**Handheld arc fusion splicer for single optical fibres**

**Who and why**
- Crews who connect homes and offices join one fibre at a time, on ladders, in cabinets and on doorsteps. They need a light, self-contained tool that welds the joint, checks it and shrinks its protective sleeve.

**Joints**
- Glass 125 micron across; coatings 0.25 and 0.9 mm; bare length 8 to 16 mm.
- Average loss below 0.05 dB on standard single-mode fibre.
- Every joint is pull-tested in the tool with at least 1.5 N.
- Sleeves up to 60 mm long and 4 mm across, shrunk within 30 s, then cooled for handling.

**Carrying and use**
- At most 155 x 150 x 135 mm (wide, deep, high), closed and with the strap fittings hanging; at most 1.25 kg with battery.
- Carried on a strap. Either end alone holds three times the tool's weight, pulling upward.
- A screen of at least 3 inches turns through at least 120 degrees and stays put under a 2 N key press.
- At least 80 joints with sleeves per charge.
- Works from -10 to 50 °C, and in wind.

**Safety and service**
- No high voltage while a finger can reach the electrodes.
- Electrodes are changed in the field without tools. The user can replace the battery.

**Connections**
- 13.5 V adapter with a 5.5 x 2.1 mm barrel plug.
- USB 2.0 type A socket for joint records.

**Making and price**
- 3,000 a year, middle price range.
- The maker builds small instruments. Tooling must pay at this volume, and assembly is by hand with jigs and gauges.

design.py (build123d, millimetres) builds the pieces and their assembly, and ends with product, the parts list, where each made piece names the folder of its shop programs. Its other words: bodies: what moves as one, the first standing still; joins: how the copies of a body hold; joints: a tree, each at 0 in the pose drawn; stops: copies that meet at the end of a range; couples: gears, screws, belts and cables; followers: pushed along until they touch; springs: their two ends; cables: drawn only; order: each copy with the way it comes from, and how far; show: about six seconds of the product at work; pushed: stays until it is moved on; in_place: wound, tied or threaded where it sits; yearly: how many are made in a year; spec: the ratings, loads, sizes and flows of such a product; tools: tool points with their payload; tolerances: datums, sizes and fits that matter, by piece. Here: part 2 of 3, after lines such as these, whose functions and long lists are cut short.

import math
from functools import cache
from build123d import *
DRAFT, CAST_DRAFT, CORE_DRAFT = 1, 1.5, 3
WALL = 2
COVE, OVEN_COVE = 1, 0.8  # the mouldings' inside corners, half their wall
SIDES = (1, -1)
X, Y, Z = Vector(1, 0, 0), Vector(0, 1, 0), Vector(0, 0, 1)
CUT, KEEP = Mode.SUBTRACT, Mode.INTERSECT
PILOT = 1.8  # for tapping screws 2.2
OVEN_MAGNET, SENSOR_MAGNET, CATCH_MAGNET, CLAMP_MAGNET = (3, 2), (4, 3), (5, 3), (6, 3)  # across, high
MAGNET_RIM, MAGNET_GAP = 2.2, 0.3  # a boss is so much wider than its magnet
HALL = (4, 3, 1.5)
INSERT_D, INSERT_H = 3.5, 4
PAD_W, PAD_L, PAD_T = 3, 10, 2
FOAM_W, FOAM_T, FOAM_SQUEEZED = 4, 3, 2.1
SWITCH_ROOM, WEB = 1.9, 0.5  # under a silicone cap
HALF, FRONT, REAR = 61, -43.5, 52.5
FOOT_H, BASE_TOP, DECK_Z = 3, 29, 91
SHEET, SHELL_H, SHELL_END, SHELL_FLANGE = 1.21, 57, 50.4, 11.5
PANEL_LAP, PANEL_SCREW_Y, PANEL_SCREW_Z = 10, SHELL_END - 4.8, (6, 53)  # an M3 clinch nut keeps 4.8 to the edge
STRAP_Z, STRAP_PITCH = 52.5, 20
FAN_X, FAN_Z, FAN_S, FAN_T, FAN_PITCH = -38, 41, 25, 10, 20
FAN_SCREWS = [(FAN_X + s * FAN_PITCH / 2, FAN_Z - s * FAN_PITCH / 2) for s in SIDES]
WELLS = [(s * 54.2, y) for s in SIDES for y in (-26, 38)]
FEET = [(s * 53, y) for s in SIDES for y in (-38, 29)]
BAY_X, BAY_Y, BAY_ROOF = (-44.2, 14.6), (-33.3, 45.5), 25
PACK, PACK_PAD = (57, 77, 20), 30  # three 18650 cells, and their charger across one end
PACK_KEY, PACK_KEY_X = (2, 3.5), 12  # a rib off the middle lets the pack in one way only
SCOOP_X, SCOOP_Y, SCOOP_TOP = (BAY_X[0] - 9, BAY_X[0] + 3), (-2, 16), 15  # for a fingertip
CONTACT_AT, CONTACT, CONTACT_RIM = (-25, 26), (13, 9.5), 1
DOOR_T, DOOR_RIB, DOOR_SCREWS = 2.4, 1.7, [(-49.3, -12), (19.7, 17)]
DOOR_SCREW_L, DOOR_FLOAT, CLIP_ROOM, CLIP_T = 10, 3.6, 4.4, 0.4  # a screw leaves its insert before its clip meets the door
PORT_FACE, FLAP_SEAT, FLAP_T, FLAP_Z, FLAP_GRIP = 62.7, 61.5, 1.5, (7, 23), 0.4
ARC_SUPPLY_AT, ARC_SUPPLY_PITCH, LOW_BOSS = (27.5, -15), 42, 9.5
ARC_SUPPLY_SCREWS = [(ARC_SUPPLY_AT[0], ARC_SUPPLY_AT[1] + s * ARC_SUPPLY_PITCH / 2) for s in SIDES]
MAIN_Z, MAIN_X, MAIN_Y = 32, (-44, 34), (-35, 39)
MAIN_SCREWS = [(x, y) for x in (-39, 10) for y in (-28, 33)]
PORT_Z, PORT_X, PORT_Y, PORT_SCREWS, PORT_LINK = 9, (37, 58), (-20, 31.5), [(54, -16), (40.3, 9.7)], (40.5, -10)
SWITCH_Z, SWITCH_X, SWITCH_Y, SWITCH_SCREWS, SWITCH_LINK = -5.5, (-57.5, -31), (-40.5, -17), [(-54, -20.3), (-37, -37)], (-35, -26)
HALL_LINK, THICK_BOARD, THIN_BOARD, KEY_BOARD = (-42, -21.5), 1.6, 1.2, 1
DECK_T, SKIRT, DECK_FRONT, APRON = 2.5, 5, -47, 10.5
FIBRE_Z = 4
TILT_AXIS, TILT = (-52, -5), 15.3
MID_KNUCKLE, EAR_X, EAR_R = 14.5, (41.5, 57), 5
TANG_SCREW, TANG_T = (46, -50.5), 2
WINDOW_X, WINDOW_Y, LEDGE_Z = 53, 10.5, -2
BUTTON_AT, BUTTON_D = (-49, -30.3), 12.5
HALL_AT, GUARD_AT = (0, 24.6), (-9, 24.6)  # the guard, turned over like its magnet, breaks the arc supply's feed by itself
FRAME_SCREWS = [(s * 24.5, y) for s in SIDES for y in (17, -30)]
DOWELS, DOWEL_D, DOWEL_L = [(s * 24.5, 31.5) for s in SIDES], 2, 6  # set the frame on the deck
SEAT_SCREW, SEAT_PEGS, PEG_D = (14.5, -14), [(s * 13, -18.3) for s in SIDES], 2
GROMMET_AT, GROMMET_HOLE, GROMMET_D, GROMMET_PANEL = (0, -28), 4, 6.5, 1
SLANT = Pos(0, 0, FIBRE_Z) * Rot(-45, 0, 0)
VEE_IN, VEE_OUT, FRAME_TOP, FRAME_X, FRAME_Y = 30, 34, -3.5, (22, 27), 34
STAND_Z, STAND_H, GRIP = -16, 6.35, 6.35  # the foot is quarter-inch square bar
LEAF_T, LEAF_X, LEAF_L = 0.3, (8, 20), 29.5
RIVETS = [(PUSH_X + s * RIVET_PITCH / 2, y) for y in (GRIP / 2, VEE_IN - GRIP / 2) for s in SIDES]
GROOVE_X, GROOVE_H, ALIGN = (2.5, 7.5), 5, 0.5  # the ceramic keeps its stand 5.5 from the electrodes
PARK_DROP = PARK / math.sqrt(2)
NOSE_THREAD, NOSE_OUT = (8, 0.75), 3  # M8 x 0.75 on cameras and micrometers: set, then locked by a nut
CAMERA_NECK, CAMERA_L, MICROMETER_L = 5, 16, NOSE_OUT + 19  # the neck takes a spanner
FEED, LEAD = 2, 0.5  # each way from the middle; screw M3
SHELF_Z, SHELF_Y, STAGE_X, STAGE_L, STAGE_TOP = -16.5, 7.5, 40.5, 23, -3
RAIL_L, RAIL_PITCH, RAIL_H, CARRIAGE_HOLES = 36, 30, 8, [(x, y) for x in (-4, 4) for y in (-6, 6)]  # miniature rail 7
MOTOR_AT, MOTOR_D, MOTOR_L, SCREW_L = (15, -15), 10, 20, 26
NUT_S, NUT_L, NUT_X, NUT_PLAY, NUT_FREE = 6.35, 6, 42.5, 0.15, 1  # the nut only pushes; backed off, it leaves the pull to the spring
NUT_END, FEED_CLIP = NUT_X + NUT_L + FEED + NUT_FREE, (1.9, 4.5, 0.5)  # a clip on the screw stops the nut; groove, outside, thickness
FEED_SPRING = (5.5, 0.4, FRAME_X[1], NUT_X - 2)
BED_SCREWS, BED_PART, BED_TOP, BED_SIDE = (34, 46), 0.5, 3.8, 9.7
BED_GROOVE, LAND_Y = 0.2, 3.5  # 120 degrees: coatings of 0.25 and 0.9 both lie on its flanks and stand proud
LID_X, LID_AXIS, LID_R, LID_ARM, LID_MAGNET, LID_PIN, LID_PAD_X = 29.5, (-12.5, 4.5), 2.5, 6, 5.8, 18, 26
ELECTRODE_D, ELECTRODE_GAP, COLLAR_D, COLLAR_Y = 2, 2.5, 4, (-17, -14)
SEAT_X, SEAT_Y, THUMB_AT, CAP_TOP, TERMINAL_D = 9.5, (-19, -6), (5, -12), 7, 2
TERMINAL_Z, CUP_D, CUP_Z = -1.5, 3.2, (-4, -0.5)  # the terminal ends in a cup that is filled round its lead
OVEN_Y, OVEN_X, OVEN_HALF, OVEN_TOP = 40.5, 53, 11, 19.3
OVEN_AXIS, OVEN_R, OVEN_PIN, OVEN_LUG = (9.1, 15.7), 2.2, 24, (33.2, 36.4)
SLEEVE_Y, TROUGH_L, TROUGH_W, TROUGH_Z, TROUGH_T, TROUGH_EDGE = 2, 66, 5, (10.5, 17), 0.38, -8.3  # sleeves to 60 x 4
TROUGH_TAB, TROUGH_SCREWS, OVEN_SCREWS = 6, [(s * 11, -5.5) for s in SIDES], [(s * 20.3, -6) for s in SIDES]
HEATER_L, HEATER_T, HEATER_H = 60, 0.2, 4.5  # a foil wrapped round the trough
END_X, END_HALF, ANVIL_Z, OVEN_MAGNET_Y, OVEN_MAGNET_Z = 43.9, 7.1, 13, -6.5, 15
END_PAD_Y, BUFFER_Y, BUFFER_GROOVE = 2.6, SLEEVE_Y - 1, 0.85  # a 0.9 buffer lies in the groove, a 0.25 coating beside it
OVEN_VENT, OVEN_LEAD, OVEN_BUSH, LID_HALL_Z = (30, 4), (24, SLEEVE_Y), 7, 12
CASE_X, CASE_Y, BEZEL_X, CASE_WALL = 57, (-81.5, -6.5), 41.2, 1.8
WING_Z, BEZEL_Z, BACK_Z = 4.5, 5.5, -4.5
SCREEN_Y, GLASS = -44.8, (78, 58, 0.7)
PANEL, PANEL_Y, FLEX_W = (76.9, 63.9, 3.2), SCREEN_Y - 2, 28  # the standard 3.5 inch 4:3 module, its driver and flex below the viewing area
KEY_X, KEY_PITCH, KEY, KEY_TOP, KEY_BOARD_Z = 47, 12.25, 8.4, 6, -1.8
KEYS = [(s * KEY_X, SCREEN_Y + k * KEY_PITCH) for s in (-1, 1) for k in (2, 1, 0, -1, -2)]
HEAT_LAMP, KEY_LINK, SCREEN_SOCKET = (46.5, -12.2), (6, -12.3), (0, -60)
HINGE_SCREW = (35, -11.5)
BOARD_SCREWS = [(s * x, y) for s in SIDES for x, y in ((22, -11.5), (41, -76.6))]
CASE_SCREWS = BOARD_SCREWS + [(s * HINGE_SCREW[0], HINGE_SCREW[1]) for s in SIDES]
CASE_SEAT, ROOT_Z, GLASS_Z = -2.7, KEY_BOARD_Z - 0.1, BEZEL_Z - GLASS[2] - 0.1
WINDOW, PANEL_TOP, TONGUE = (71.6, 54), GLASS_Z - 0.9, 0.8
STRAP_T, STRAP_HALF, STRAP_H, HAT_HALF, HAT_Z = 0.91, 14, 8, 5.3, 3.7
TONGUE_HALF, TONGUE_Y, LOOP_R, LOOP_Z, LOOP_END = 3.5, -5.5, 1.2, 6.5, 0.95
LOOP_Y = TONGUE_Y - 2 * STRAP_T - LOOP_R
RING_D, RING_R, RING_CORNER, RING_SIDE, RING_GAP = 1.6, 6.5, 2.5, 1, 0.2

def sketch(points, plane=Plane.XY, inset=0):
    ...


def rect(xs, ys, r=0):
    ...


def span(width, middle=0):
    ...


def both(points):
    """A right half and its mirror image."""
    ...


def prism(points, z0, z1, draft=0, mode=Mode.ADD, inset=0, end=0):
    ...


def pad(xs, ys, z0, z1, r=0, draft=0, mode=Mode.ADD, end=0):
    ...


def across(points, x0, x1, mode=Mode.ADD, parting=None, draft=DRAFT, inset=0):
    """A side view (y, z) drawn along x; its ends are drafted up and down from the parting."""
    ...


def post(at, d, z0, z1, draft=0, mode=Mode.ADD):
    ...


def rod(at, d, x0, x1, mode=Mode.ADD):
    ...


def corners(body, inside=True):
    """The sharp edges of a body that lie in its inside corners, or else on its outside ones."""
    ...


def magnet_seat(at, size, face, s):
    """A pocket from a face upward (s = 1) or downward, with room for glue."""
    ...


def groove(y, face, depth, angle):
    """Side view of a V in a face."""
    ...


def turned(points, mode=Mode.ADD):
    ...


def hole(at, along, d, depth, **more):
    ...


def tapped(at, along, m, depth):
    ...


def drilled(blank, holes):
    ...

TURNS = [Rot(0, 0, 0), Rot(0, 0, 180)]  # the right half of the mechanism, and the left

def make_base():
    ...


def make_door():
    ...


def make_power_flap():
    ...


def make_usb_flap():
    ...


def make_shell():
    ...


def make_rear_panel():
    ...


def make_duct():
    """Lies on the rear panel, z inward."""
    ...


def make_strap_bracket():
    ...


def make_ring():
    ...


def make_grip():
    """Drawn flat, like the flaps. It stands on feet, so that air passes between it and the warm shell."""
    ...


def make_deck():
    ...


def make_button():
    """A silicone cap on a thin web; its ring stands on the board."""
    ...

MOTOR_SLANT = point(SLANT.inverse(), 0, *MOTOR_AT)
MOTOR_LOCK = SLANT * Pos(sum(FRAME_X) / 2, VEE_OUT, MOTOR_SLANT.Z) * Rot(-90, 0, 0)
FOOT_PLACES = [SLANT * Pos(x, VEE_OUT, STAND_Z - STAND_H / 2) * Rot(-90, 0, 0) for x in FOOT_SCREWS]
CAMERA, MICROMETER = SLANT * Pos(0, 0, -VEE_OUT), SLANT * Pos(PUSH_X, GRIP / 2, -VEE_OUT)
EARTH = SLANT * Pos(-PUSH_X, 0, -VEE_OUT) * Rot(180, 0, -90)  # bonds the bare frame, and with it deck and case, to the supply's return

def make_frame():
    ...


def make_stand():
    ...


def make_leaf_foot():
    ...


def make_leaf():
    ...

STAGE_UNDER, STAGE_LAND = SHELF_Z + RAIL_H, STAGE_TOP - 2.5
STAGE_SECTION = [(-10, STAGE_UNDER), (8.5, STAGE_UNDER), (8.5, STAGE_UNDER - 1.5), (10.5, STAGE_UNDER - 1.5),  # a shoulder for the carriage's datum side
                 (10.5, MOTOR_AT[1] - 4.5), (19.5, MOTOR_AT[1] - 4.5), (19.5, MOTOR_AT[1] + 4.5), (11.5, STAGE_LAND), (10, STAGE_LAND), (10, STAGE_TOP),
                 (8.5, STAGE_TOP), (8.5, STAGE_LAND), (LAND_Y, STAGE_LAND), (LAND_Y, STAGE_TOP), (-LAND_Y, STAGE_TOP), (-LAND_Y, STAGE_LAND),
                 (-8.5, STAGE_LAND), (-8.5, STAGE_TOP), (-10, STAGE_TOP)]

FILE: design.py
STAGE_HOLES = [hole((-STAGE_L / 2, *MOTOR_AT), X, 6, FEED_SPRING[3] - STAGE_X + STAGE_L / 2 - 0.15), hole((STAGE_L / 2, *MOTOR_AT), -X, 3.6, STAGE_L / 2 + 1.5),
               *[hole((*at, STAGE_LAND), -Z, 2.4, 4) for at in CARRIAGE_HOLES], *[tapped((x - STAGE_X, 0, STAGE_TOP), -Z, 2.5, 6.5) for x in BED_SCREWS]]

NUT_STEP, NUT_FLOOR = (NUT_X - STAGE_X, STAGE_L / 2 + 0.5), MOTOR_AT[0] - NUT_S / 2 - NUT_PLAY
NUT_HOLES = [tapped((0, 0, NUT_L), -Z, 3, NUT_L + 1)]


def make_stage():
    with BuildPart() as stage:
        across(STAGE_SECTION, *span(STAGE_L))
        pad(NUT_STEP, (NUT_FLOOR, 25), -25, 0, mode=CUT)  # the nut floats here, and the floor keeps it from turning
    return drilled(stage.part, STAGE_HOLES)


def make_feed_nut():
    with BuildPart() as nut:
        pad(span(NUT_S), span(NUT_S), 0, NUT_L)
    return drilled(nut.part, NUT_HOLES)


def make_spring(outside, wire, start, end):
    with BuildPart() as spring:
        turned(rect((outside / 2 - wire, outside / 2), (0, end - start)))
    return spring.part


def bed_holes(s):
    return [hole((s * (LID_X + LID_PIN / 2), *LID_AXIS), -s * X, 1.85, LID_PIN + 1.5, ream=2)]


@cache
def bed_casting(s):
    tail, (hy, hz) = WINDOW_X - FEED, LID_AXIS
    with BuildPart() as bed:
        plan = [(10, -4, 1), (13.3, -4), (13.3, -7.5, 0.8), (18.5, -7.5), (18.5, -BED_SIDE, 0.8), (tail, -BED_SIDE, 1.5)]
        prism(plan + [(x, -y, *r) for x, y, *r in plan[::-1]], BED_PART, STAGE_TOP, DRAFT)
        pad((18.5, 40.5), span(2 * BED_SIDE), BED_PART, BED_TOP, 0.8, DRAFT)
        pad((13.3, 19.5), span(15), BED_PART, BED_TOP, 0.8, DRAFT)
        for y in (-4.6, 0, 4.6):
            pad((14.8, 17.6), span(3, y), BED_TOP, STAGE_TOP + 2, 0.4, 2, CUT)
        for k in SIDES:  # horns that guide the fibre
            pad((10, 13), span(2.8, k * 2.6), BED_PART, 5, 0.5, 4)
            pad((41.3, 43.5), span(4, k * 4.5), BED_PART, 5, 0.5, 4)
            pad((48.4, tail), span(3.4, k * 3.5), BED_PART, 4.5, 0.5, 4)
            x = LID_X + k * (LID_ARM + 0.2), LID_X + k * LID_PIN / 2
            across([(hy - LID_R - 0.1, BED_PART), (hy - LID_R, hz + LID_R, 2.4), (hy + LID_R, hz + LID_R, 2.4), (hy + LID_R + 0.1, BED_TOP - 0.5), (-9, BED_TOP - 0.5), (-9, BED_PART)], *x, parting=BED_PART)
        pad((20.3, 25.3), span(15), STAGE_TOP, 1.9, 0.8, 2, CUT)
        for k in SIDES:
            pad((27, 38.8), span(3, k * 6.7), STAGE_TOP, -0.4, 0.8, 2, CUT)
            pad(span(3, STAGE_X + k * 8.8), (LAND_Y, LAND_Y + 1.5), STAGE_TOP, STAGE_TOP - 1.5)  # keys that lie against the stage's middle land
        post((BED_SCREWS[0], 0), 5.2, BED_TOP, BED_PART, 2, CUT)
        for x in BED_SCREWS:
            post((x, 0), 2.8, BED_PART, STAGE_TOP, mode=CUT)
        magnet_seat((LID_X, LID_MAGNET), CLAMP_MAGNET, BED_TOP, -1)
        across(groove(0, BED_TOP, BED_GROOVE, 120), 10, tail, CUT)
    return bed.part if s > 0 else mirror(bed.part, Plane.YZ)


def make_right_bed():
    return drilled(bed_casting(1), bed_holes(1))


def make_left_bed():
    return drilled(bed_casting(-1), bed_holes(-1))


LID_HOLES = [hole((LID_ARM, *LID_AXIS), -X, 1.9, 2 * LID_ARM + 1.5, ream=2.03)]
LID_ROOF, LID_POLE = BED_TOP + PAD_T, BED_TOP + 0.2


@cache
def lid_casting():
    hy, hz = LID_AXIS
    with BuildPart() as lid:
        across([(-6.5, hz), (-6.3, 8, 1), (7, 8.3, 6), (13.5, 7), (13.6, hz)], -10.5, 10.5, parting=hz)
        for s in SIDES:
            across([(-6.6, hz), (-6.4, 8.4, 1.2), (7, 8.7, 6), (13.5, 7.4), (13.6, hz)], s * 8.5, s * 10.7, parting=hz)
        pad(span(2 * LID_ARM), (hy - 1, 2.5), hz + 2, 9.5, 2, 4)
        across([(hy - LID_R, hz - LID_R), (hy - LID_R, hz), (hy - LID_R + 0.1, 9.4, 2.4), (hy + LID_R, 9.4), (hy + LID_R, hz - LID_R, 2.4)], -LID_ARM, LID_ARM, parting=hz)  # its square heel is the stop
        for y in (8.3, 9.9, 11.5):
            rod((y, 8.2 - (y - 7) * 0.2), 0.8, -4.5, 4.5)
        pad(span(17.6), (-5.2, 11.5), hz, LID_ROOF, 1, mode=CUT)
        post((0, LID_MAGNET), CLAMP_MAGNET[0] + 1.8, LID_ROOF, LID_POLE)
        magnet_seat((0, LID_MAGNET), CLAMP_MAGNET, LID_POLE, 1)
    return lid.part


def make_clamp_lid():
    return drilled(lid_casting(), LID_HOLES)


def make_pad(width=PAD_W, length=PAD_L, thickness=PAD_T):
    with BuildPart() as soft:
        pad(span(width), span(length), 0, -thickness, 0.5)
    return soft.part


def make_wind_pad():
    return make_pad(FOAM_W, PAD_L, FOAM_T)


def make_pack_pad():
    return make_pad(PACK_PAD, PACK_PAD, FOAM_T)


# Electrodes

def make_electrode(play=0):
    r, (end, start) = ELECTRODE_D / 2, COLLAR_Y
    with BuildPart() as electrode:
        turned([(0, ELECTRODE_GAP / 2), (r, 4.5), (r, -start - play), (COLLAR_D / 2 + play, -start - play), (COLLAR_D / 2 + play, play - end), (0, play - end)])
    return electrode.part


ELECTRODE = Pos(0, 0, FIBRE_Z) * Rot(90, 0, 0)
TERMINAL_AT = (0, sum(COLLAR_Y) / 2)


SEAT_HOLES = [tapped((*THUMB_AT, FIBRE_Z), -Z, 2.5, FIBRE_Z - LEDGE_Z + 1)]

@cache
def seat_moulding():
    with BuildPart() as seat:
        pad(span(2 * SEAT_X), SEAT_Y, 0, FIBRE_Z, 1.5, DRAFT)
        for s, at, width in zip(SIDES, SEAT_PEGS, (PEG_D, PEG_D / 2)):  # one round peg, one relieved
            pad((s * (SEAT_X - 2), s * 17.8), (-20.3, -WINDOW_Y - 0.3), 0, LEDGE_Z, 1)
            peg = post(at, PEG_D - 0.04, LEDGE_Z, LEDGE_Z - 1.4, mode=Mode.PRIVATE) + post(at, PEG_D - 0.04, LEDGE_Z - 1.4, LEDGE_Z - 1.8, 30, Mode.PRIVATE)
            add(peg & pad(span(width, at[0]), span(PEG_D, at[1]), LEDGE_Z, LEDGE_Z - 1.8, mode=Mode.PRIVATE))
        post(SEAT_SCREW, 2.8, 0, LEDGE_Z, mode=CUT)
        post(THUMB_AT, 5.4, 0, LEDGE_Z)
        post(TERMINAL_AT, CUP_D + 2, 0, CUP_Z[0], DRAFT)
        post(TERMINAL_AT, CUP_D, *CUP_Z, 0.5, CUT)
        add(ELECTRODE * make_electrode(0.1), mode=CUT)
        post(TERMINAL_AT, TERMINAL_D, FIBRE_Z, CUP_Z[1], mode=CUT)
    return seat.part


def make_electrode_seat():
    return drilled(seat_moulding(), SEAT_HOLES)

def make_electrode_cap():
    roof = FIBRE_Z + ELECTRODE_D / 2
    with BuildPart() as cap:
        pad(span(2 * SEAT_X + 3), (SEAT_Y[0] - 1.5, SEAT_Y[1] + 0.5), 1.5, CAP_TOP, 1.5, DRAFT)
        pad(span(4.2), (SEAT_Y[0] - 1.2, -9), CAP_TOP, CAP_TOP + 1, 0.5)
        pad(span(2 * SEAT_X + 0.4), (SEAT_Y[0] - 0.2, 0), 1.5, roof, 1, DRAFT, CUT)
        pad((SEAT_X - 1.8, SEAT_X + 0.5), (SEAT_Y[0] - 0.5, SEAT_Y[1]), roof, FIBRE_Z)  # heel: the screw clamps between it and the rod
        add(Pos(0, COLLAR_Y[0] - 0.2, FIBRE_Z) * Solid.make_cylinder(COLLAR_D / 2 + 0.2, COLLAR_Y[1] - COLLAR_Y[0] + 0.4, Plane.ZX), mode=CUT)
        post(THUMB_AT, 2.8, roof, CAP_TOP + 1, mode=CUT)
        post((-THUMB_AT[0], THUMB_AT[1]), 1.8, CAP_TOP, CAP_TOP - 1, mode=CUT)
    return cap.part


# Oven

def oven_lug(x0, x1, root):
    """A hinge eye that hangs from a lid."""
    y, z = OVEN_AXIS
    across([(y - OVEN_R - 0.15, root), (y - OVEN_R, z - OVEN_R, 2.1), (y + OVEN_R - 0.1, z - OVEN_R, 2.1), (y + OVEN_R, root)], x0, x1, parting=root)


OVEN_BORE, CLIP_X = 2.1, OVEN_LUG[0] - 0.1  # a pin slides in, and a clip inside its lug keeps it


def make_oven():
    y, z = OVEN_AXIS
    with BuildPart() as oven:
        pad(span(2 * OVEN_X), span(2 * OVEN_HALF), 0, OVEN_TOP, 0.8, 0.5)
        pad(span(2 * OVEN_X - 3), span(2 * OVEN_HALF - 3.2), OVEN_TOP, WALL, 1.2, 0.5, CUT)
        pad(span(2 * OVEN_X - 3), (5, 15), OVEN_TOP, z - 2.5, 0, 0.5, CUT)
        boss = CATCH_MAGNET[0] + MAGNET_RIM
        for x in (END_X, -END_X, 0):
            pad(span(boss, x), (0.5 - OVEN_HALF, OVEN_MAGNET_Y + boss / 2), 1, OVEN_MAGNET_Z, 1, 0.5)
        for s in SIDES:
            across([(y - OVEN_R - 0.3, 1), (y - OVEN_R, z + OVEN_R, 1.8), (OVEN_HALF - 0.2, z + OVEN_R, 1.8), (OVEN_HALF - 0.05, 1)], s * OVEN_LUG[0], s * OVEN_LUG[1], parting=1, draft=0.5)
            pad(span(2.4, s * END_X), (-4, OVEN_HALF - 1), 1, ANVIL_Z, 0, 0.5)
        fillet([e for e in corners(oven.part) if e.center().Z < ANVIL_Z - 1], OVEN_COVE)
        for s, at in zip(SIDES, TROUGH_SCREWS):
            pad((s * (HEATER_L / 2 + 0.7), s * (TROUGH_L / 2 - 0.3)), span(6.4, SLEEVE_Y), 1, TROUGH_Z[0], 0, 0.5)  # carries the trough's end
            post(at, 4.7, 1, TROUGH_Z[1] - TROUGH_T, 0.5)
            post(at, PILOT, TROUGH_Z[1], 9, mode=CUT)
        fillet([e for e in corners(oven.part) if e.center().Z < WALL + 0.1], OVEN_COVE / 2)
        for s in SIDES:
            pad((s * OVEN_LUG[1], s * (OVEN_X - 1.5)), (-15, -5), OVEN_TOP, OVEN_MAGNET_Z, 0, 0.5, CUT)
            pad(span(6, s * OVEN_X), span(4.4, SLEEVE_Y), OVEN_TOP, ANVIL_Z - 1, 0, DRAFT, CUT)
            across([(-OVEN_HALF - 1, OVEN_TOP - 3), (2 - OVEN_HALF, OVEN_TOP), (-OVEN_HALF - 1, OVEN_TOP)], s * END_X, s * OVEN_X, CUT)
            across(groove(BUFFER_Y, ANVIL_Z, BUFFER_GROOVE, 90), *span(3, s * END_X), CUT)
            rod(OVEN_AXIS, OVEN_BORE, s * (OVEN_LUG[0] - 1), s * OVEN_X, CUT)
        for at in OVEN_SCREWS:
            pad(span(4.8, at[0]), (-15, -5), OVEN_TOP, 6.7, 0, 0.5, CUT)
            post(at, 2.8, 0, WALL, mode=CUT)
        for x, floor in ((END_X, OVEN_MAGNET_Z - CATCH_MAGNET[1]), (-END_X, OVEN_MAGNET_Z - CATCH_MAGNET[1]), (0, LID_HALL_Z)):
            post((x, OVEN_MAGNET_Y), boss - 2.6, 0, floor - 1.2, 0.5, CUT)
        for s in SIDES:
            magnet_seat((s * END_X, OVEN_MAGNET_Y), CATCH_MAGNET, OVEN_MAGNET_Z, -1)
        pad((-HALL[0] / 2 - 0.1, boss), span(HALL[1] + 0.2, OVEN_MAGNET_Y), OVEN_MAGNET_Z, LID_HALL_Z, mode=CUT)
        pad(span(OVEN_VENT[0]), span(OVEN_VENT[1], SLEEVE_Y), 0, WALL, 1.5, mode=CUT)
        post(OVEN_LEAD, OVEN_BUSH, 0, -DECK_T - 0.5)  # lines the deck's hole for the leads
        post(OVEN_LEAD, 4.5, -DECK_T - 0.5, WALL, mode=CUT)
    return oven.part


def make_trough():
    t, (low, top), (a, b) = TROUGH_T, TROUGH_Z, span(TROUGH_W, SLEEVE_Y)
    with BuildPart() as trough:
        across([(TROUGH_EDGE, top), (a, top, 2 * t), (a, low + t, t), (b, low + t, t), (b, top), (b + t, top), (b + t, low, 2 * t), (a - t, low, 2 * t), (a - t, top - t, t), (TROUGH_EDGE, top - t)], *span(TROUGH_L))
        inner = TROUGH_SCREWS[0][0] - TROUGH_TAB / 2
        for xs in (span(2 * inner), *[(s * (inner + TROUGH_TAB), s * TROUGH_L) for s in SIDES]):  # only two tabs are left to take heat
            pad(xs, (TROUGH_EDGE, SLEEVE_Y), top, top - 2 * t, mode=CUT)
        for at in TROUGH_SCREWS:
            post(at, 2.4, top, top - t, mode=CUT)
    return trough.part


OVEN_LID_Z, END_Z = 21.4, 22.7  # undersides of the lid and the end clamps
LID_POLE_Z, LINK_PLAY = TROUGH_Z[1] + MAGNET_GAP, 0.2


def make_oven_lid():
    y, z = OVEN_AXIS
    half, back = END_X - END_HALF - 0.4, CLIP_X - CLIP_T - 0.2
    with BuildPart() as lid:
        prism(both([(half, -OVEN_HALF - 0.5), (half, 6), (back, 6), (back, y + OVEN_R)]), OVEN_LID_Z, OVEN_LID_Z + WALL)
        chamfer(lid.edges().group_by(Axis.Z)[-1].sort_by(Axis.Y)[-1], 1.2)
        pad(span(2 * half), (-OVEN_HALF - 0.5, -OVEN_HALF + 1.3), OVEN_LID_Z, OVEN_TOP)
        pad(span(2 * back), (y + 0.4, y + OVEN_R), OVEN_LID_Z, z, 0, DRAFT)
        fillet(corners(lid.part).filter_by(Axis.X), OVEN_COVE)
        pad(span(63), span(9.6, -0.5), OVEN_LID_Z + WALL, OVEN_LID_Z + 1.2, 4.7, mode=CUT)
        for s in SIDES:
            oven_lug(s * (OVEN_X - OVEN_PIN), s * back, OVEN_LID_Z)
            rod(OVEN_AXIS, 2.2, s * (OVEN_X - OVEN_PIN - 0.5), s * half, CUT)
        for k in range(-3, 4):
            pad(span(1.2, 10 * k), (-OVEN_HALF + 1, -8), OVEN_LID_Z, OVEN_LID_Z - 1.5)
        post((0, OVEN_MAGNET_Y), OVEN_MAGNET[0] + MAGNET_RIM, OVEN_LID_Z, LID_POLE_Z, DRAFT)
        magnet_seat((0, OVEN_MAGNET_Y), OVEN_MAGNET, LID_POLE_Z, 1)  # works the sensor
        post((0, OVEN_MAGNET_Y), OVEN_MAGNET[0] - 0.6, LID_POLE_Z, OVEN_LID_Z + 0.3, 0.5, CUT)
    return lid.part


END_TAB, END_POLE = [(-8.5, OVEN_LID_Z + WALL + LINK_PLAY), (-14, END_Z + 3)], OVEN_MAGNET_Z + 0.2
LINK_X, LINK_Y, LINK_TOP = END_HALF + 2.4, (-5, 5.5), OVEN_LID_Z - LINK_PLAY


def make_end_clamp():
    """The lid's end lies between its tab and its ledge, so lid and clamps open and shut together."""
    y, z = OVEN_AXIS
    with BuildPart() as clamp:
        across([(-OVEN_HALF, END_Z), (-OVEN_HALF, END_Z + WALL), (y + OVEN_R, END_Z + WALL, 1.9), (y + OVEN_R, END_Z)], -END_HALF, END_HALF)
        for s in SIDES:
            extrude(sketch([(s * END_HALF, END_Z + 1), (s * END_HALF, END_Z + WALL), (s * (END_HALF - 1), END_Z + WALL)], Plane.XZ.offset(7)), 20, dir=Y, mode=CUT)
        across([*END_TAB, (-14, END_Z + 4.4, 0.5), (-7, END_Z + WALL), (-7, END_TAB[0][1])], -10, 10)
        pad(span(2 * END_HALF), (-OVEN_HALF, y + OVEN_R), END_Z, OVEN_TOP + 0.4, 0, DRAFT)
        pad(span(2 * END_HALF), LINK_Y, END_Z, LINK_TOP)
        pad(span(2 * LINK_X), LINK_Y, LINK_TOP, OVEN_TOP + 0.4, 0.5)
        pad(span(2 * END_HALF - 3), (-OVEN_HALF + 1.6, y + 0.6), OVEN_TOP + 0.4, END_Z, 0, DRAFT, CUT)
        pad(span(2 * END_HALF - 0.2), (-OVEN_HALF + 0.1, -OVEN_HALF + 1.5), OVEN_TOP + 0.4, END_POLE, 0, DRAFT)
        pad(span(2 * END_HALF - 0.2), (y + 0.7, y + OVEN_R - 0.05), OVEN_TOP + 0.4, z, 0, DRAFT)
        for s in SIDES:
            oven_lug(s * (END_HALF - 3), s * END_HALF, END_Z)
        rod(OVEN_AXIS, 2.2, -END_HALF, END_HALF, CUT)
        pad(span(3), span(PAD_L - 1, END_PAD_Y), END_Z, ANVIL_Z + PAD_T, 0, DRAFT)
        pad(span(2.4), (1 - OVEN_HALF, -1), END_Z, END_POLE, 0, DRAFT)
        post((0, OVEN_MAGNET_Y), CATCH_MAGNET[0] + MAGNET_RIM, END_Z, END_POLE, DRAFT)
        magnet_seat((0, OVEN_MAGNET_Y), CATCH_MAGNET, END_POLE, 1)
        post((0, OVEN_MAGNET_Y), CATCH_MAGNET[0] - 0.8, END_POLE, END_Z, 0.5, CUT)
    return clamp.part


# Display

NOTCH = [(MID_KNUCKLE + 0.3, CASE_Y[1]), (MID_KNUCKLE + 0.3, -8)]
CASE_PLAN = both([(CASE_X, CASE_Y[0] + 0.5, 4), (CASE_X, CASE_Y[1], 4), *NOTCH])
KNUCKLE_SPANS = [(s * (MID_KNUCKLE + 0.3), s * BEZEL_X) for s in SIDES]
BARREL_D, BARREL_X, SHAFT_D = 5, (27, 39), 3


def display_half(k, face):
    """The front (k = 1) or the back (-1): a tray and two half knuckles."""
    r, thick = BEZEL_Z, CASE_WALL
    with BuildPart() as half:
        prism(CASE_PLAN, 0, face, DRAFT)
        chamfer([e for e in half.faces().sort_by(Axis.Z)[-1 if k > 0 else 0].edges() if abs(e.center().X) > BEZEL_X], 0.6)
        if k > 0:
            prism(both([(BEZEL_X, CASE_Y[0]), (BEZEL_X, CASE_Y[1]), *NOTCH]), 0, r, DRAFT)
        for x0, x1 in KNUCKLE_SPANS:
            neck = [(CASE_Y[1] - 2, 0), (CASE_Y[1] - 2, r)] if k > 0 else [(CASE_Y[1] - 2, 0), (CASE_Y[1] - 2, face), (-3.2, face), (-1.5, -r, 3)]
            across([*neck, (r, k * r, r - 0.1), (r, 0)], x0, x1, parting=0)
        prism(CASE_PLAN, 0, face - k * thick, DRAFT, CUT, thick)
        if k > 0:
            pad(span(2 * (BEZEL_X - thick)), (CASE_Y[0] + 0.5 + thick, NOTCH[1][1] - thick), 0, r - thick - 0.6, 0, DRAFT, CUT)
        inner, near = r - thick - 0.6 if k > 0 else ROOT_Z, MID_KNUCKLE + 0.3 + thick
        for s in SIDES:  # each knuckle has room for the cable, and a cradle for its hinge
            across([(CASE_Y[1] - 4, 0), (CASE_Y[1] - 3.9, inner), (r - thick, inner, abs(inner) - 0.1), (r - thick, 0)], s * near, s * (BARREL_X[0] - 2), CUT, parting=0)
            pad((s * near, s * (BEZEL_X - thick)), (CASE_Y[1] - 4, -BARREL_D / 2 - thick), 0, inner, 0, DRAFT, CUT)
            rod((0, 0), BARREL_D + 0.1, s * (BARREL_X[0] - 0.3), s * (BARREL_X[1] + 0.3), CUT)
            rod((0, 0), SHAFT_D + 0.5, s * BARREL_X[1], s * (BEZEL_X + 1), CUT)
        rod((0, 0), 4, MID_KNUCKLE, MID_KNUCKLE + 4, CUT)  # cable
    return half.part


def tongue(play=0):
    """Keys the halves together at the far end, as the hinges do at the near one, so that they bend as one box"""
    with BuildPart() as rim:
        prism(CASE_PLAN, 0, TONGUE + 2 * play, inset=CASE_WALL - TONGUE - play)
        prism(CASE_PLAN, 0, TONGUE + 2 * play, mode=CUT, inset=CASE_WALL + play)
        pad(span(2 * CASE_X), (2 * play + SCREEN_Y, 0), 0, 2 * TONGUE, mode=CUT)
        pad(span(FLEX_W - 4 * play), (CASE_Y[0], 0), 0, 2 * TONGUE, mode=CUT)
    return rim.part


PANEL_ROOM = span(PANEL[0] + 0.4), span(PANEL[1] + 0.4, PANEL_Y)
KEY_Z = KEY_BOARD_Z + KEY_BOARD


def make_display_front():
    """The glass is taped on a ledge from the front, and the screen from behind."""
    with BuildPart() as front:
        add(display_half(1, WING_Z))
        for s in SIDES:  # ribs
            for x in (23.7, 29.5, 36.6):
                pad(span(1.4, s * x), (SCREEN_Y, -BARREL_D / 2 - 1), BEZEL_Z - 1.5, 0, 0, 0.5)
            pad((s * (PANEL[0] / 2 - 0.5), s * (BEZEL_X - 0.4)), (CASE_Y[0] + 1.5, -BARREL_D / 2 - 1), BEZEL_Z - 1.5, 0, 0, 0.5)
            pad((s * (BEZEL_X - 4), s * (CASE_X - 5)), (CASE_Y[1] - 3.8, CASE_Y[1] - 1), WING_Z - 1, 0, 0, 0.5)  # behind the stop
        for at in CASE_SCREWS:
            post(at, 4.5, WING_Z - 1, KEY_Z, DRAFT)
            post(at, PILOT, KEY_Z, WING_Z - 0.7, 0.5, CUT)
        pad(span(GLASS[0] + 0.4), span(GLASS[1] + 0.4, SCREEN_Y), BEZEL_Z, GLASS_Z, 2, mode=CUT)
        pad(span(WINDOW[0]), span(WINDOW[1], SCREEN_Y), BEZEL_Z, PANEL_TOP, 0.5, mode=CUT)
        pad(*PANEL_ROOM, 0, PANEL_TOP, 0, 0.5, CUT)
        pad(span(FLEX_W), (CASE_Y[0] + 1.5, PANEL_ROOM[1][0] + 1), 0, PANEL_TOP, 0, DRAFT, CUT)  # the screen's flex folds back here
        add(tongue(0.1), mode=CUT)
        for x, y in KEYS:
            pad(span(KEY + 0.6, x), span(KEY + 0.6, y), WING_Z, 2, 1.8, mode=CUT)
        for s in SIDES:
            pad(span(1.2, s * 54.2), span(58, SCREEN_Y), WING_Z, WING_Z - 0.7, 0.5, mode=CUT)
        post(HEAT_LAMP, 3.1, WING_Z, 2, mode=CUT)
    return front.part


def make_display_back():
    with BuildPart() as back:
        add([display_half(-1, BACK_Z), tongue()])
        across([(SCREEN_Y, BACK_Z + 1), (SCREEN_Y, BACK_Z + CASE_WALL), (-22, ROOT_Z), (NOTCH[1][1] - 0.2, ROOT_Z), (NOTCH[1][1] - 0.2, BACK_Z + 1)], -KEY_X, KEY_X)  # thicker toward the hinge
        for s in SIDES:
            prism([(s * (CASE_X - 1), -24), (s * (CASE_X + 1), -27), (s * (CASE_X + 1), -63), (s * (CASE_X - 1), -66)], 0, -2.2)
            pad(span(1.2, s * KEY_X), span(62, SCREEN_Y), BACK_Z + 1, KEY_BOARD_Z)  # carries the board under the keys
            pad(span(8.4, s * HINGE_SCREW[0]), (CASE_Y[1], 0), 0, ROOT_Z, mode=CUT)  # for the hinge's leaf
        for at in CASE_SCREWS:
            post(at, 6.4, BACK_Z + 1, KEY_BOARD_Z)
            post(at, 4.5, BACK_Z, CASE_SEAT, mode=CUT)
            post(at, 2.4, CASE_SEAT, 0, mode=CUT)
    return back.part


def make_key():
    """A silicone cap on a thin web; its ring stands on the board."""
    ring = WING_Z - CASE_WALL - KEY_Z
    with BuildPart() as key:
        pad(span(KEY), span(KEY), SWITCH_ROOM, KEY_TOP - KEY_Z, 1.5, DRAFT)
        fillet(key.faces().sort_by(Axis.Z)[-1].edges(), 0.4)
        pad(span(KEY + 2.4), span(KEY + 2.4), SWITCH_ROOM, SWITCH_ROOM + WEB, 2.3)
        add(pad(span(KEY + 3.4), span(KEY + 3.4), 0, ring, 2.8, mode=Mode.PRIVATE) - pad(span(KEY + 2.1), span(KEY + 2.1), 0, ring, 2.2, mode=Mode.PRIVATE))
    return key.part


# Boards

def board(outline, holes, d, thickness):
    with BuildPart() as bare:
        prism(outline, 0, thickness)
        for at in holes:
            post(at, d, 0, thickness, mode=CUT)
    return bare.part


KEY_OUTLINE = both([(54, -78.9, 2), (54, -10.1, 1), (HINGE_SCREW[0] + 5, -10.1), (HINGE_SCREW[0] + 5, -16, 1), (HINGE_SCREW[0] - 5, -16, 1),
                    (HINGE_SCREW[0] - 5, -8, 1), (17.5, -8, 0.5), (17.5, -10.1, 0.5)])
MAIN_OUTLINE, PORT_OUTLINE, SWITCH_OUTLINE = rect(MAIN_X, MAIN_Y, 2), rect(PORT_X, PORT_Y, 1), rect(SWITCH_X, SWITCH_Y, 1)


def make_main_board():
    return board(MAIN_OUTLINE, MAIN_SCREWS, 2.7, THICK_BOARD)


def make_port_board():
    return board(PORT_OUTLINE, PORT_SCREWS, 2.7, THICK_BOARD)


def make_switch_board():
    return board(SWITCH_OUTLINE, SWITCH_SCREWS, 2.7, THIN_BOARD)


def make_key_board():
    return board(KEY_OUTLINE, BOARD_SCREWS, 2.4, KEY_BOARD)


# Bought parts

def make_round(points, key=0, top=0, depth=1.2):
    """A turned part, with a hexagon socket if it has a key."""
    with BuildPart() as part:
        turned(points)
        if key:
            with BuildSketch(Plane.XY.offset(top)):
                RegularPolygon(key / 2, 6, major_radius=False)
            extrude(amount=-depth, mode=CUT)
    return part.part


def make_block(x, y, z, r=0):
    with BuildPart() as part:
        pad(span(x), span(y), 0, z, r)
    return part.part


def make_cap_screw(m, length):
    head = {2: 1.9, 2.5: 2.25}[m]
    return make_round([(0, -length), (m / 2, -length), (m / 2, 0), (head, 0), (head, m, 0.2), (0, m)], m - 0.5, m)


def make_button_screw():
    return make_round([(0, -6), (1.5, -6), (1.5, 0), (2.85, 0), (2.85, 0.4), (2.1, 1.65, 1.2), (0, 1.65)], 2, 1.65)


def make_sunk_screw(length):
    return make_round([(0, -length), (1.25, -length), (1.25, -1.55), (2.8, 0), (0, 0)], 1.5, 0, 1.1)


def make_door_screw():
    near, far = -DOOR_T - DOOR_FLOAT + 0.02, -DOOR_T - DOOR_FLOAT - CLIP_T - 0.02
    return make_round([(0, -DOOR_SCREW_L), (1.25, -DOOR_SCREW_L), (1.25, far), (0.75, far), (0.75, near), (1.25, near), (1.25, -1.55), (2.8, 0), (0, 0)], 1.5, 0, 1.1)


def make_oven_pin():
    near, far = OVEN_X - CLIP_X - 0.02, OVEN_X - CLIP_X + CLIP_T + 0.02
    return make_round([(0, 0), (1, 0), (1, near), (0.75, near), (0.75, far), (1, far), (1, OVEN_PIN - 0.3), (0.8, OVEN_PIN), (0, OVEN_PIN)])


def make_clip(groove=1.5, outside=4, t=CLIP_T):
    with BuildPart() as clip:
        turned(rect((groove / 2, outside / 2), (0, t)))
        pad((0, outside), span(groove - 0.2), 0, t, mode=CUT)
    return clip.part

def make_feed_screw():
    r, near, far = FEED_CLIP[0] / 2, NUT_END - FRAME_X[1] - 0.02, NUT_END - FRAME_X[1] + FEED_CLIP[2]
    return make_round([(0, -6), (1.5, -6), (1.5, near), (r, near), (r, far), (1.5, far), (1.5, SCREW_L), (0, SCREW_L)])


def make_diamond_pin():
    """Touches its hole only across the line to the other dowel."""
    r = DOWEL_D / 2
    with BuildPart() as dowel:
        post((0, 0), DOWEL_D, 0, DOWEL_L)
        prism(both([(0.25, -r), (0.75, 0), (0.25, r)]), 0, DOWEL_L, mode=KEEP)
        post((0, 0), DOWEL_D, 0, DOWEL_L / 2)
    return dowel.part


def make_earth_tag():
    with BuildPart() as tag:
        post((0, 0), 4.8, 0, 0.3)
        extrude(sketch([(0, 0), (3.5, 0), (8.1, 4.6), (7.9, 4.8), (3.4, 0.3), (0, 0.3)], Plane.XZ), 1.25, both=True)
        post((0, 0), 2.7, 0, 0.3, mode=CUT)
    return tag.part


def make_potting():
    with BuildPart() as potting:
        post((0, 0), CUP_D - 0.04, *CUP_Z, 0.5)
        post((0, 0), TERMINAL_D, *CUP_Z, mode=CUT)
    return potting.part

def make_heater():
    """Its thermistor, its fuse and its leads lie under one end."""
    a, b = span(TROUGH_W + 2 * TROUGH_T, SLEEVE_Y)
    inside = rect((a, b), (TROUGH_Z[0], TROUGH_Z[1] + 2), 2 * TROUGH_T)
    with BuildPart() as heater:
        across(inside, *span(HEATER_L), inset=-HEATER_T)
        pad(span(HEATER_L), span(10, SLEEVE_Y), TROUGH_Z[0] + HEATER_H, OVEN_TOP + 1, mode=CUT)
        pad(span(10, OVEN_LEAD[0]), span(3.8, SLEEVE_Y), TROUGH_Z[0], TROUGH_Z[0] - 1.4)
        across(inside, *span(HEATER_L), CUT)
    return heater.part


def make_pack():
    with BuildPart() as pack:
        pad(span(PACK[0]), span(PACK[1]), 0, PACK[2], 2, end=1.5)
        pad(span(PACK_KEY[0] + 2, PACK_KEY_X), span(2 * PACK_KEY[1], PACK[1] / 2), 0, PACK[2], mode=CUT)
        pad(span(3, -PACK[0] / 2), span(14, (sum(SCOOP_Y) - sum(BAY_Y)) / 2), 1.2, 3.7, mode=CUT)  # a nail's hold, facing the scoop
    return pack.part


def make_set_screw(length):
    return make_round(rect((0, 1.25), (-length, 0)), 1.3)


def make_tapping_screw(length):
    with BuildPart() as screw:
        turned([(0, -length), (0.2, -length), (1.1, 1.75 - length), (1.1, 0), (2.1, 0), (2.1, 1.8, 0.8), (0, 1.8)])
        for a, b in ((2.2, 0.5), (0.5, 2.2)):
            pad(span(a), span(b), 1.8, 0.8, mode=CUT)
    return screw.part


def make_thumb_screw():
    with BuildPart() as screw:
        turned([(0, -8), (1.25, -8), (1.25, 0), (2.75, 0), (2.75, 4.5), (2.25, 5), (0, 5)])
        with PolarLocations(2.85, 18):
            Cylinder(0.25, 5, align=(Align.CENTER, Align.CENTER, Align.MIN), mode=CUT)
    return screw.part


def make_nut(m, flats):
    with BuildPart() as nut:
        with BuildSketch():
            RegularPolygon(flats / 2, 6, major_radius=False)
        extrude(amount=2)
        Hole(m / 2)
    return nut.part


def make_grommet():
    r, rim, t = GROMMET_HOLE / 2, GROMMET_D / 2, GROMMET_PANEL
    return make_round([(1.25, 1.2), (rim, 1.2, 0.5), (rim, 0), (r, 0), (r, -t), (rim, -t), (rim, -t - 1.2, 0.5), (1.25, -t - 1.2)])


def make_clamp_pin():
    return make_round([(0, 0), (1.04, 0), (1.04, 1.5), (1, 1.7), (1, LID_PIN - 0.3), (0.8, LID_PIN), (0, LID_PIN)])


def make_pack_contacts():
    with BuildPart() as block:
        pad(span(CONTACT[0] + 2 * CONTACT_RIM), span(CONTACT[1] + 2 * CONTACT_RIM), 0, CONTACT_RIM)
        pad(span(CONTACT[0]), span(CONTACT[1]), 0, 3)
    return block.part


def make_lamp():
    with BuildPart() as lamp:
        turned([(0, 0), (1.9, 0), (1.9, 1), (1.5, 1), (1.5, 5.2, 1.4), (0, 5.2)])
        for s in SIDES:
            pad(span(0.5, s * 1.25), span(0.5), 0, -4)
    return lamp.part


def make_groove_block():
    with BuildPart() as block:
        pad(GROOVE_X, span(6), FIBRE_Z - GROOVE_H, FIBRE_Z)
        pad((GROOVE_X[0], GROOVE_X[0] + 1.3), span(6), FIBRE_Z, FIBRE_Z + 1.2)
        across([(0, FIBRE_Z - 0.1), (2, FIBRE_Z + 1.9), (-2, FIBRE_Z + 1.9)], *GROOVE_X, CUT)  # 90 degrees, for 125 micron cladding
    return block.part


def make_rail():
    with BuildPart() as rail:
        across(RAIL_SECTION, *span(RAIL_L))
        with Locations(*[(k * RAIL_PITCH / 2, 0, 4.8) for k in (-1, 0, 1)]):
            CounterBoreHole(1.2, 2.1, 2.3)
    return rail.part


RAIL_SECTION = both([(3.5, 0), (3.5, 2.2), (2.9, 2.8), (2.9, 3.3), (3.5, 3.8), (3.5, 4.8)])


def make_carriage():
    with BuildPart() as carriage:
        pad(span(13.5), span(17), 1.5, RAIL_H)
        pad(span(22.5), span(16.5), 1.5, RAIL_H - 0.3)
        across(RAIL_SECTION, -12, 12, CUT, inset=-0.05)
        for at in CARRIAGE_HOLES:
            post(at, 2, RAIL_H, RAIL_H - 2.5, mode=CUT)
    return carriage.part


def make_hinge_barrel():
    with BuildPart() as barrel:
        rod((0, 0), BARREL_D, *span(BARREL_X[1] - BARREL_X[0], 0))
        pad(span(8, HINGE_SCREW[0] - sum(BARREL_X) / 2), (HINGE_SCREW[1] - 3.5, 0), KEY_BOARD_Z, KEY_Z, 1)
        post((HINGE_SCREW[0] - sum(BARREL_X) / 2, HINGE_SCREW[1]), 2.4, KEY_BOARD_Z, 0, mode=CUT)
        rod((0, 0), SHAFT_D, -8, 8, CUT)
    return barrel.part


def make_hinge_shaft():
    with BuildPart() as shaft:
        rod((0, 0), SHAFT_D - 0.02, BARREL_X[0], EAR_X[0] + 1.9)
        pad((EAR_X[0] + 0.2, TANG_SCREW[0] + 3.5), (-2, TANG_SCREW[1] - TILT_AXIS[0] + 2.6), -TANG_T, 0, 0.5)
        post((TANG_SCREW[0], TANG_SCREW[1] - TILT_AXIS[0]), 2.7, -TANG_T, 0, mode=CUT)
    return shaft.part


def make_arc_supply():
    with BuildPart() as supply:
        pad(span(18), span(ARC_SUPPLY_PITCH - 8), 0, 16, 1)
        pad(span(8), span(ARC_SUPPLY_PITCH + 6), 0, 2, 3)
        for s in SIDES:
            post((0, s * ARC_SUPPLY_PITCH / 2), 2.5, 0, 2, mode=CUT)
    return supply.part


def make_fan():
    with BuildPart() as fan:
        pad(span(FAN_S), span(FAN_S), 0, FAN_T, 2)
        post((0, 0), 22.6, 0, FAN_T, mode=CUT)
        post((0, 0), 14, 0, FAN_T - 0.5)
        pad(span(FAN_S - 1), span(2), 0, 1.8)
        with Locations((0, 0, FAN_T / 2)), PolarLocations(8.7, 7):
            Box(4.4, 6, 0.6, rotation=(40, 0, 0))
        with GridLocations(FAN_PITCH, FAN_PITCH, 2, 2):
            Hole(1.4)
    return fan.part


# Places

FLOOR, DECK, SHELL, ARC_SUPPLY = Pos(0, 0, 0), Pos(0, 0, DECK_Z), Pos(0, 0, BASE_TOP), Pos(*ARC_SUPPLY_AT, LOW_BOSS)
OVEN = DECK * Pos(0, OVEN_Y, 0)
DISPLAY = DECK * Pos(0, *TILT_AXIS) * Rot(90 - TILT, 0, 0)
HALVES = [DECK * turn for turn in TURNS]
FLIP, ALONG_X = Rot(180, 0, 0), Rot(0, 90, 0)
ON_SIDE = Plane((0, 0, 0), Y, X).location
STRAPS = [SHELL * turn * Pos(HALF, 0, STRAP_Z) * ON_SIDE for turn in TURNS]
RING = Pos(0, LOOP_Y - LOOP_R + RING_D / 2, LOOP_Z)
KEY_COLOURS = {"Green key": (2, 9), "Orange key": (5,), "Key": (0, 1, 3, 4, 6, 7, 8)}

if __name__ == "__main__":
    key, rubber, lid, leaf, lock_nut = make_key(), make_pad(), make_clamp_lid(), make_leaf(), make_nut(NOSE_THREAD[0], 10)
    keys = {name: [DISPLAY * Pos(*KEYS[k], KEY_Z) * key for k in ks] for name, ks in KEY_COLOURS.items()}
    m25x6, m25x8, case_screw, tapping = make_cap_screw(2.5, 6), make_cap_screw(2.5, 8), make_button_screw(), make_tapping_screw(6.5)
    m25x4, short_tapping, hall = make_cap_screw(2.5, 4), make_tapping_screw(6), make_block(*HALL)
    insert = make_round(rect((1.25, INSERT_D / 2), (-INSERT_H, 0)))
    clinch = make_round([(1.5, -0.9), (2.1, -0.9), (2.1, 0), (3.15, 0), (3.15, 1.5), (1.5, 1.5)])
    grip = STAND_H + 2 * LEAF_T
    rivet = make_round([(0, -grip - 1.2), (1.75, -grip - 1.2, 1.1), (1.75, -grip), (1, -grip), (1, 0), (1.75, 0), (1.75, 1.2, 1.1), (0, 1.2)])
    motor = make_round([(0, -MOTOR_L), (MOTOR_D / 2, -MOTOR_L), (MOTOR_D / 2, 0), (1.52, 0), (1.52, -6), (0, -6)])
    camera = make_round([(0, -CAMERA_L), (7, -CAMERA_L), (7, -CAMERA_NECK), (4, -CAMERA_NECK), (4, 6), (3, 6), (3, 22), (2.2, 22), (2.2, 21.5), (0, 21.7)])
    micrometer = make_round([(0, -MICROMETER_L), (5, -MICROMETER_L), (5, -NOSE_OUT), (4, -NOSE_OUT), (4, 7), (1.02, 7), (1.02, -2), (0, -2)])
    barrel, shaft = make_hinge_barrel(), make_hinge_shaft()

    def pin(d, length):
        return make_round(rect((0, d / 2), (0, length)))

    def twice(place, piece):
        return [half * place * piece for half in HALVES]

    assembly = Compound(children=[
        FLOOR * make_base(),  # Base-1
        *[Pos(*at, FOOT_H) * make_round([(0, 0), (5, 0), (4.2, -FOOT_H), (0, -FOOT_H)]) for at in FEET],  # Foot
        Pos(0, 0, FOOT_H) * make_door(),  # Battery door-1
        *[Pos(*at, FOOT_H + CLIP_ROOM) * FLIP * insert for at in DOOR_SCREWS],  # Door insert
        *[Pos(*at, FOOT_H - DOOR_T) * FLIP * make_door_screw() for at in DOOR_SCREWS],  # Door screw
        *[Pos(*at, FOOT_H + DOOR_FLOAT) * Rot(0, 0, 90) * make_clip() for at in DOOR_SCREWS],  # Door clip
        Pos(sum(BAY_X) / 2, sum(BAY_Y) / 2, FOOT_H) * FLIP * make_pack_pad(),  # Pack pad-1
        Pos(sum(BAY_X) / 2, sum(BAY_Y) / 2, BAY_ROOF - PACK[2]) * make_pack(),  # Battery pack-1
        Pos(*CONTACT_AT, BAY_ROOF) * make_pack_contacts(),  # Pack contacts-1
        Pos(FLAP_SEAT, 0, 0) * ON_SIDE * make_power_flap(),  # Power flap-1
        Pos(FLAP_SEAT, 0, 0) * ON_SIDE * make_usb_flap(),  # USB flap-1
        Pos(0, 0, MAIN_Z) * make_main_board(),  # Main board-1
        *[Pos(*at, MAIN_Z + THICK_BOARD) * tapping for at in MAIN_SCREWS],  # Main board screw
        Pos(0, 0, PORT_Z) * make_port_board(),  # Port board-1
        *[Pos(*at, PORT_Z + THICK_BOARD) * short_tapping for at in PORT_SCREWS],  # Port board screw
        ARC_SUPPLY * make_arc_supply(),  # Arc supply-1
        *[Pos(*at, LOW_BOSS + 2) * tapping for at in ARC_SUPPLY_SCREWS],  # Arc supply screw
        SHELL * make_shell(),  # Shell-1
        *[SHELL * Pos(*at, SHEET) * clinch for at in WELLS],  # Flange nut
        *[SHELL * Pos(s * (HALF - SHEET), PANEL_SCREW_Y, PANEL_SCREW_Z[0]) * Rot(0, -s * 90, 0) * clinch for s in SIDES],  # Side nut
        *[Pos(*at, BASE_TOP - 2.5) * FLIP * case_screw for at in WELLS],  # Base screw
        SHELL * make_rear_panel(),  # Rear panel-1
        *[SHELL * Pos(s * (HALF + SHEET + 0.1), PANEL_SCREW_Y, z) * Rot(0, s * 90, 0) * case_screw for s in SIDES for z in PANEL_SCREW_Z],  # Panel screw
        SHELL * Pos(FAN_X, REAR - SHEET, FAN_Z) * Rot(90, 0, 0) * make_fan(),  # Fan-1
        SHELL * Pos(0, REAR - SHEET, 0) * Rot(90, 0, 0) * make_duct(),  # Duct-1
        *[SHELL * Pos(x, REAR, z) * Rot(-90, 0, 0) * make_tapping_screw(16) for x, z in FAN_SCREWS],  # Fan screw
        *[place * make_strap_bracket() for place in STRAPS],  # Strap bracket
        *[place * RING * make_ring() for place in STRAPS],  # Ring
        *[place * Pos(s * STRAP_PITCH / 2, 0, STRAP_T) * case_screw for place in STRAPS for s in SIDES],  # Bracket screw
        *[SHELL * turn * Pos(HALF, 0, 0) * ON_SIDE * make_grip() for turn in TURNS],  # Grip
        DECK * make_deck(),  # Deck-1
        DECK * Pos(*GROMMET_AT, 0) * make_grommet(),  # Grommet-1
        *[DECK * Pos(*at, -DECK_T) * FLIP * hall for at in (HALL_AT, GUARD_AT)],  # Cover sensor
        DECK * Pos(*BUTTON_AT, SWITCH_Z) * make_button(),  # Power button-1
        DECK * Pos(0, 0, SWITCH_Z - THIN_BOARD) * make_switch_board(),  # Switch board-1
        *[DECK * Pos(*at, SWITCH_Z - THIN_BOARD) * FLIP * m25x4 for at in SWITCH_SCREWS],  # Switch board screw
        DECK * make_frame(),  # Frame-1
        *[DECK * Pos(*at, 0) * make_sunk_screw(8) for at in FRAME_SCREWS],  # Frame screw
        DECK * Pos(*DOWELS[0], FRAME_TOP - DOWEL_L / 2) * pin(DOWEL_D, DOWEL_L),  # Frame dowel-1
        DECK * Pos(*DOWELS[1], FRAME_TOP - DOWEL_L / 2) * make_diamond_pin(),  # Diamond pin-1
        DECK * EARTH * make_earth_tag(),  # Earth tag-1
        DECK * EARTH * Pos(0, 0, 0.3) * m25x4,  # Earth screw-1
        *twice(SLANT, make_stand()),  # Stand
        *twice(SLANT, make_leaf_foot()),  # Leaf foot
        *[half * SLANT * Pos(0, 0, z) * leaf for half in HALVES for z in (STAND_Z, STAND_Z - STAND_H - LEAF_T)],  # Leaf spring
        *[half * SLANT * Pos(*at, STAND_Z + LEAF_T) * rivet for half in HALVES for at in RIVETS],  # Rivet
        *[half * place * m25x8 for half in HALVES for place in FOOT_PLACES],  # Foot screw
        *twice(Pos(0, -PARK_DROP, -PARK_DROP), make_groove_block()),  # V-groove block
        *twice(MICROMETER, micrometer),  # Micrometer
        *twice(MICROMETER, pin(2, VEE_OUT + STAND_Z - STAND_H)),  # Micrometer plunger
        *twice(MICROMETER * FLIP, lock_nut),  # Micrometer nut
        *twice(CAMERA, camera),  # Camera
        *twice(CAMERA * FLIP, lock_nut),  # Camera nut
        *twice(Pos(STAGE_X, 0, SHELF_Z), make_rail()),  # Rail
        *twice(Pos(STAGE_X, 0, SHELF_Z), make_carriage()),  # Carriage
        *[half * Pos(STAGE_X + s * RAIL_PITCH / 2, 0, SHELF_Z + 2.5) * make_cap_screw(2, 6) for half in HALVES for s in SIDES],  # Rail screw
        *twice(Pos(FRAME_X[1], *MOTOR_AT) * ALONG_X, motor),  # Feed motor
        *twice(Pos(FRAME_X[1], *MOTOR_AT) * ALONG_X, make_feed_screw()),  # Feed screw
        *twice(Pos(NUT_END, *MOTOR_AT) * ALONG_X * Rot(0, 0, -90), make_clip(*FEED_CLIP)),  # Feed clip
        *twice(MOTOR_LOCK * Pos(0, 0, 5 - VEE_OUT + MOTOR_SLANT.Y + MOTOR_D / 2), make_set_screw(5)),  # Motor set screw, thread lock
        *twice(Pos(FEED_SPRING[2], *MOTOR_AT) * ALONG_X, make_spring(*FEED_SPRING)),  # Feed spring
        *twice(Pos(NUT_X, *MOTOR_AT) * ALONG_X, make_feed_nut()),  # Feed nut
        *twice(Pos(STAGE_X, 0, 0), make_stage()),  # Stage
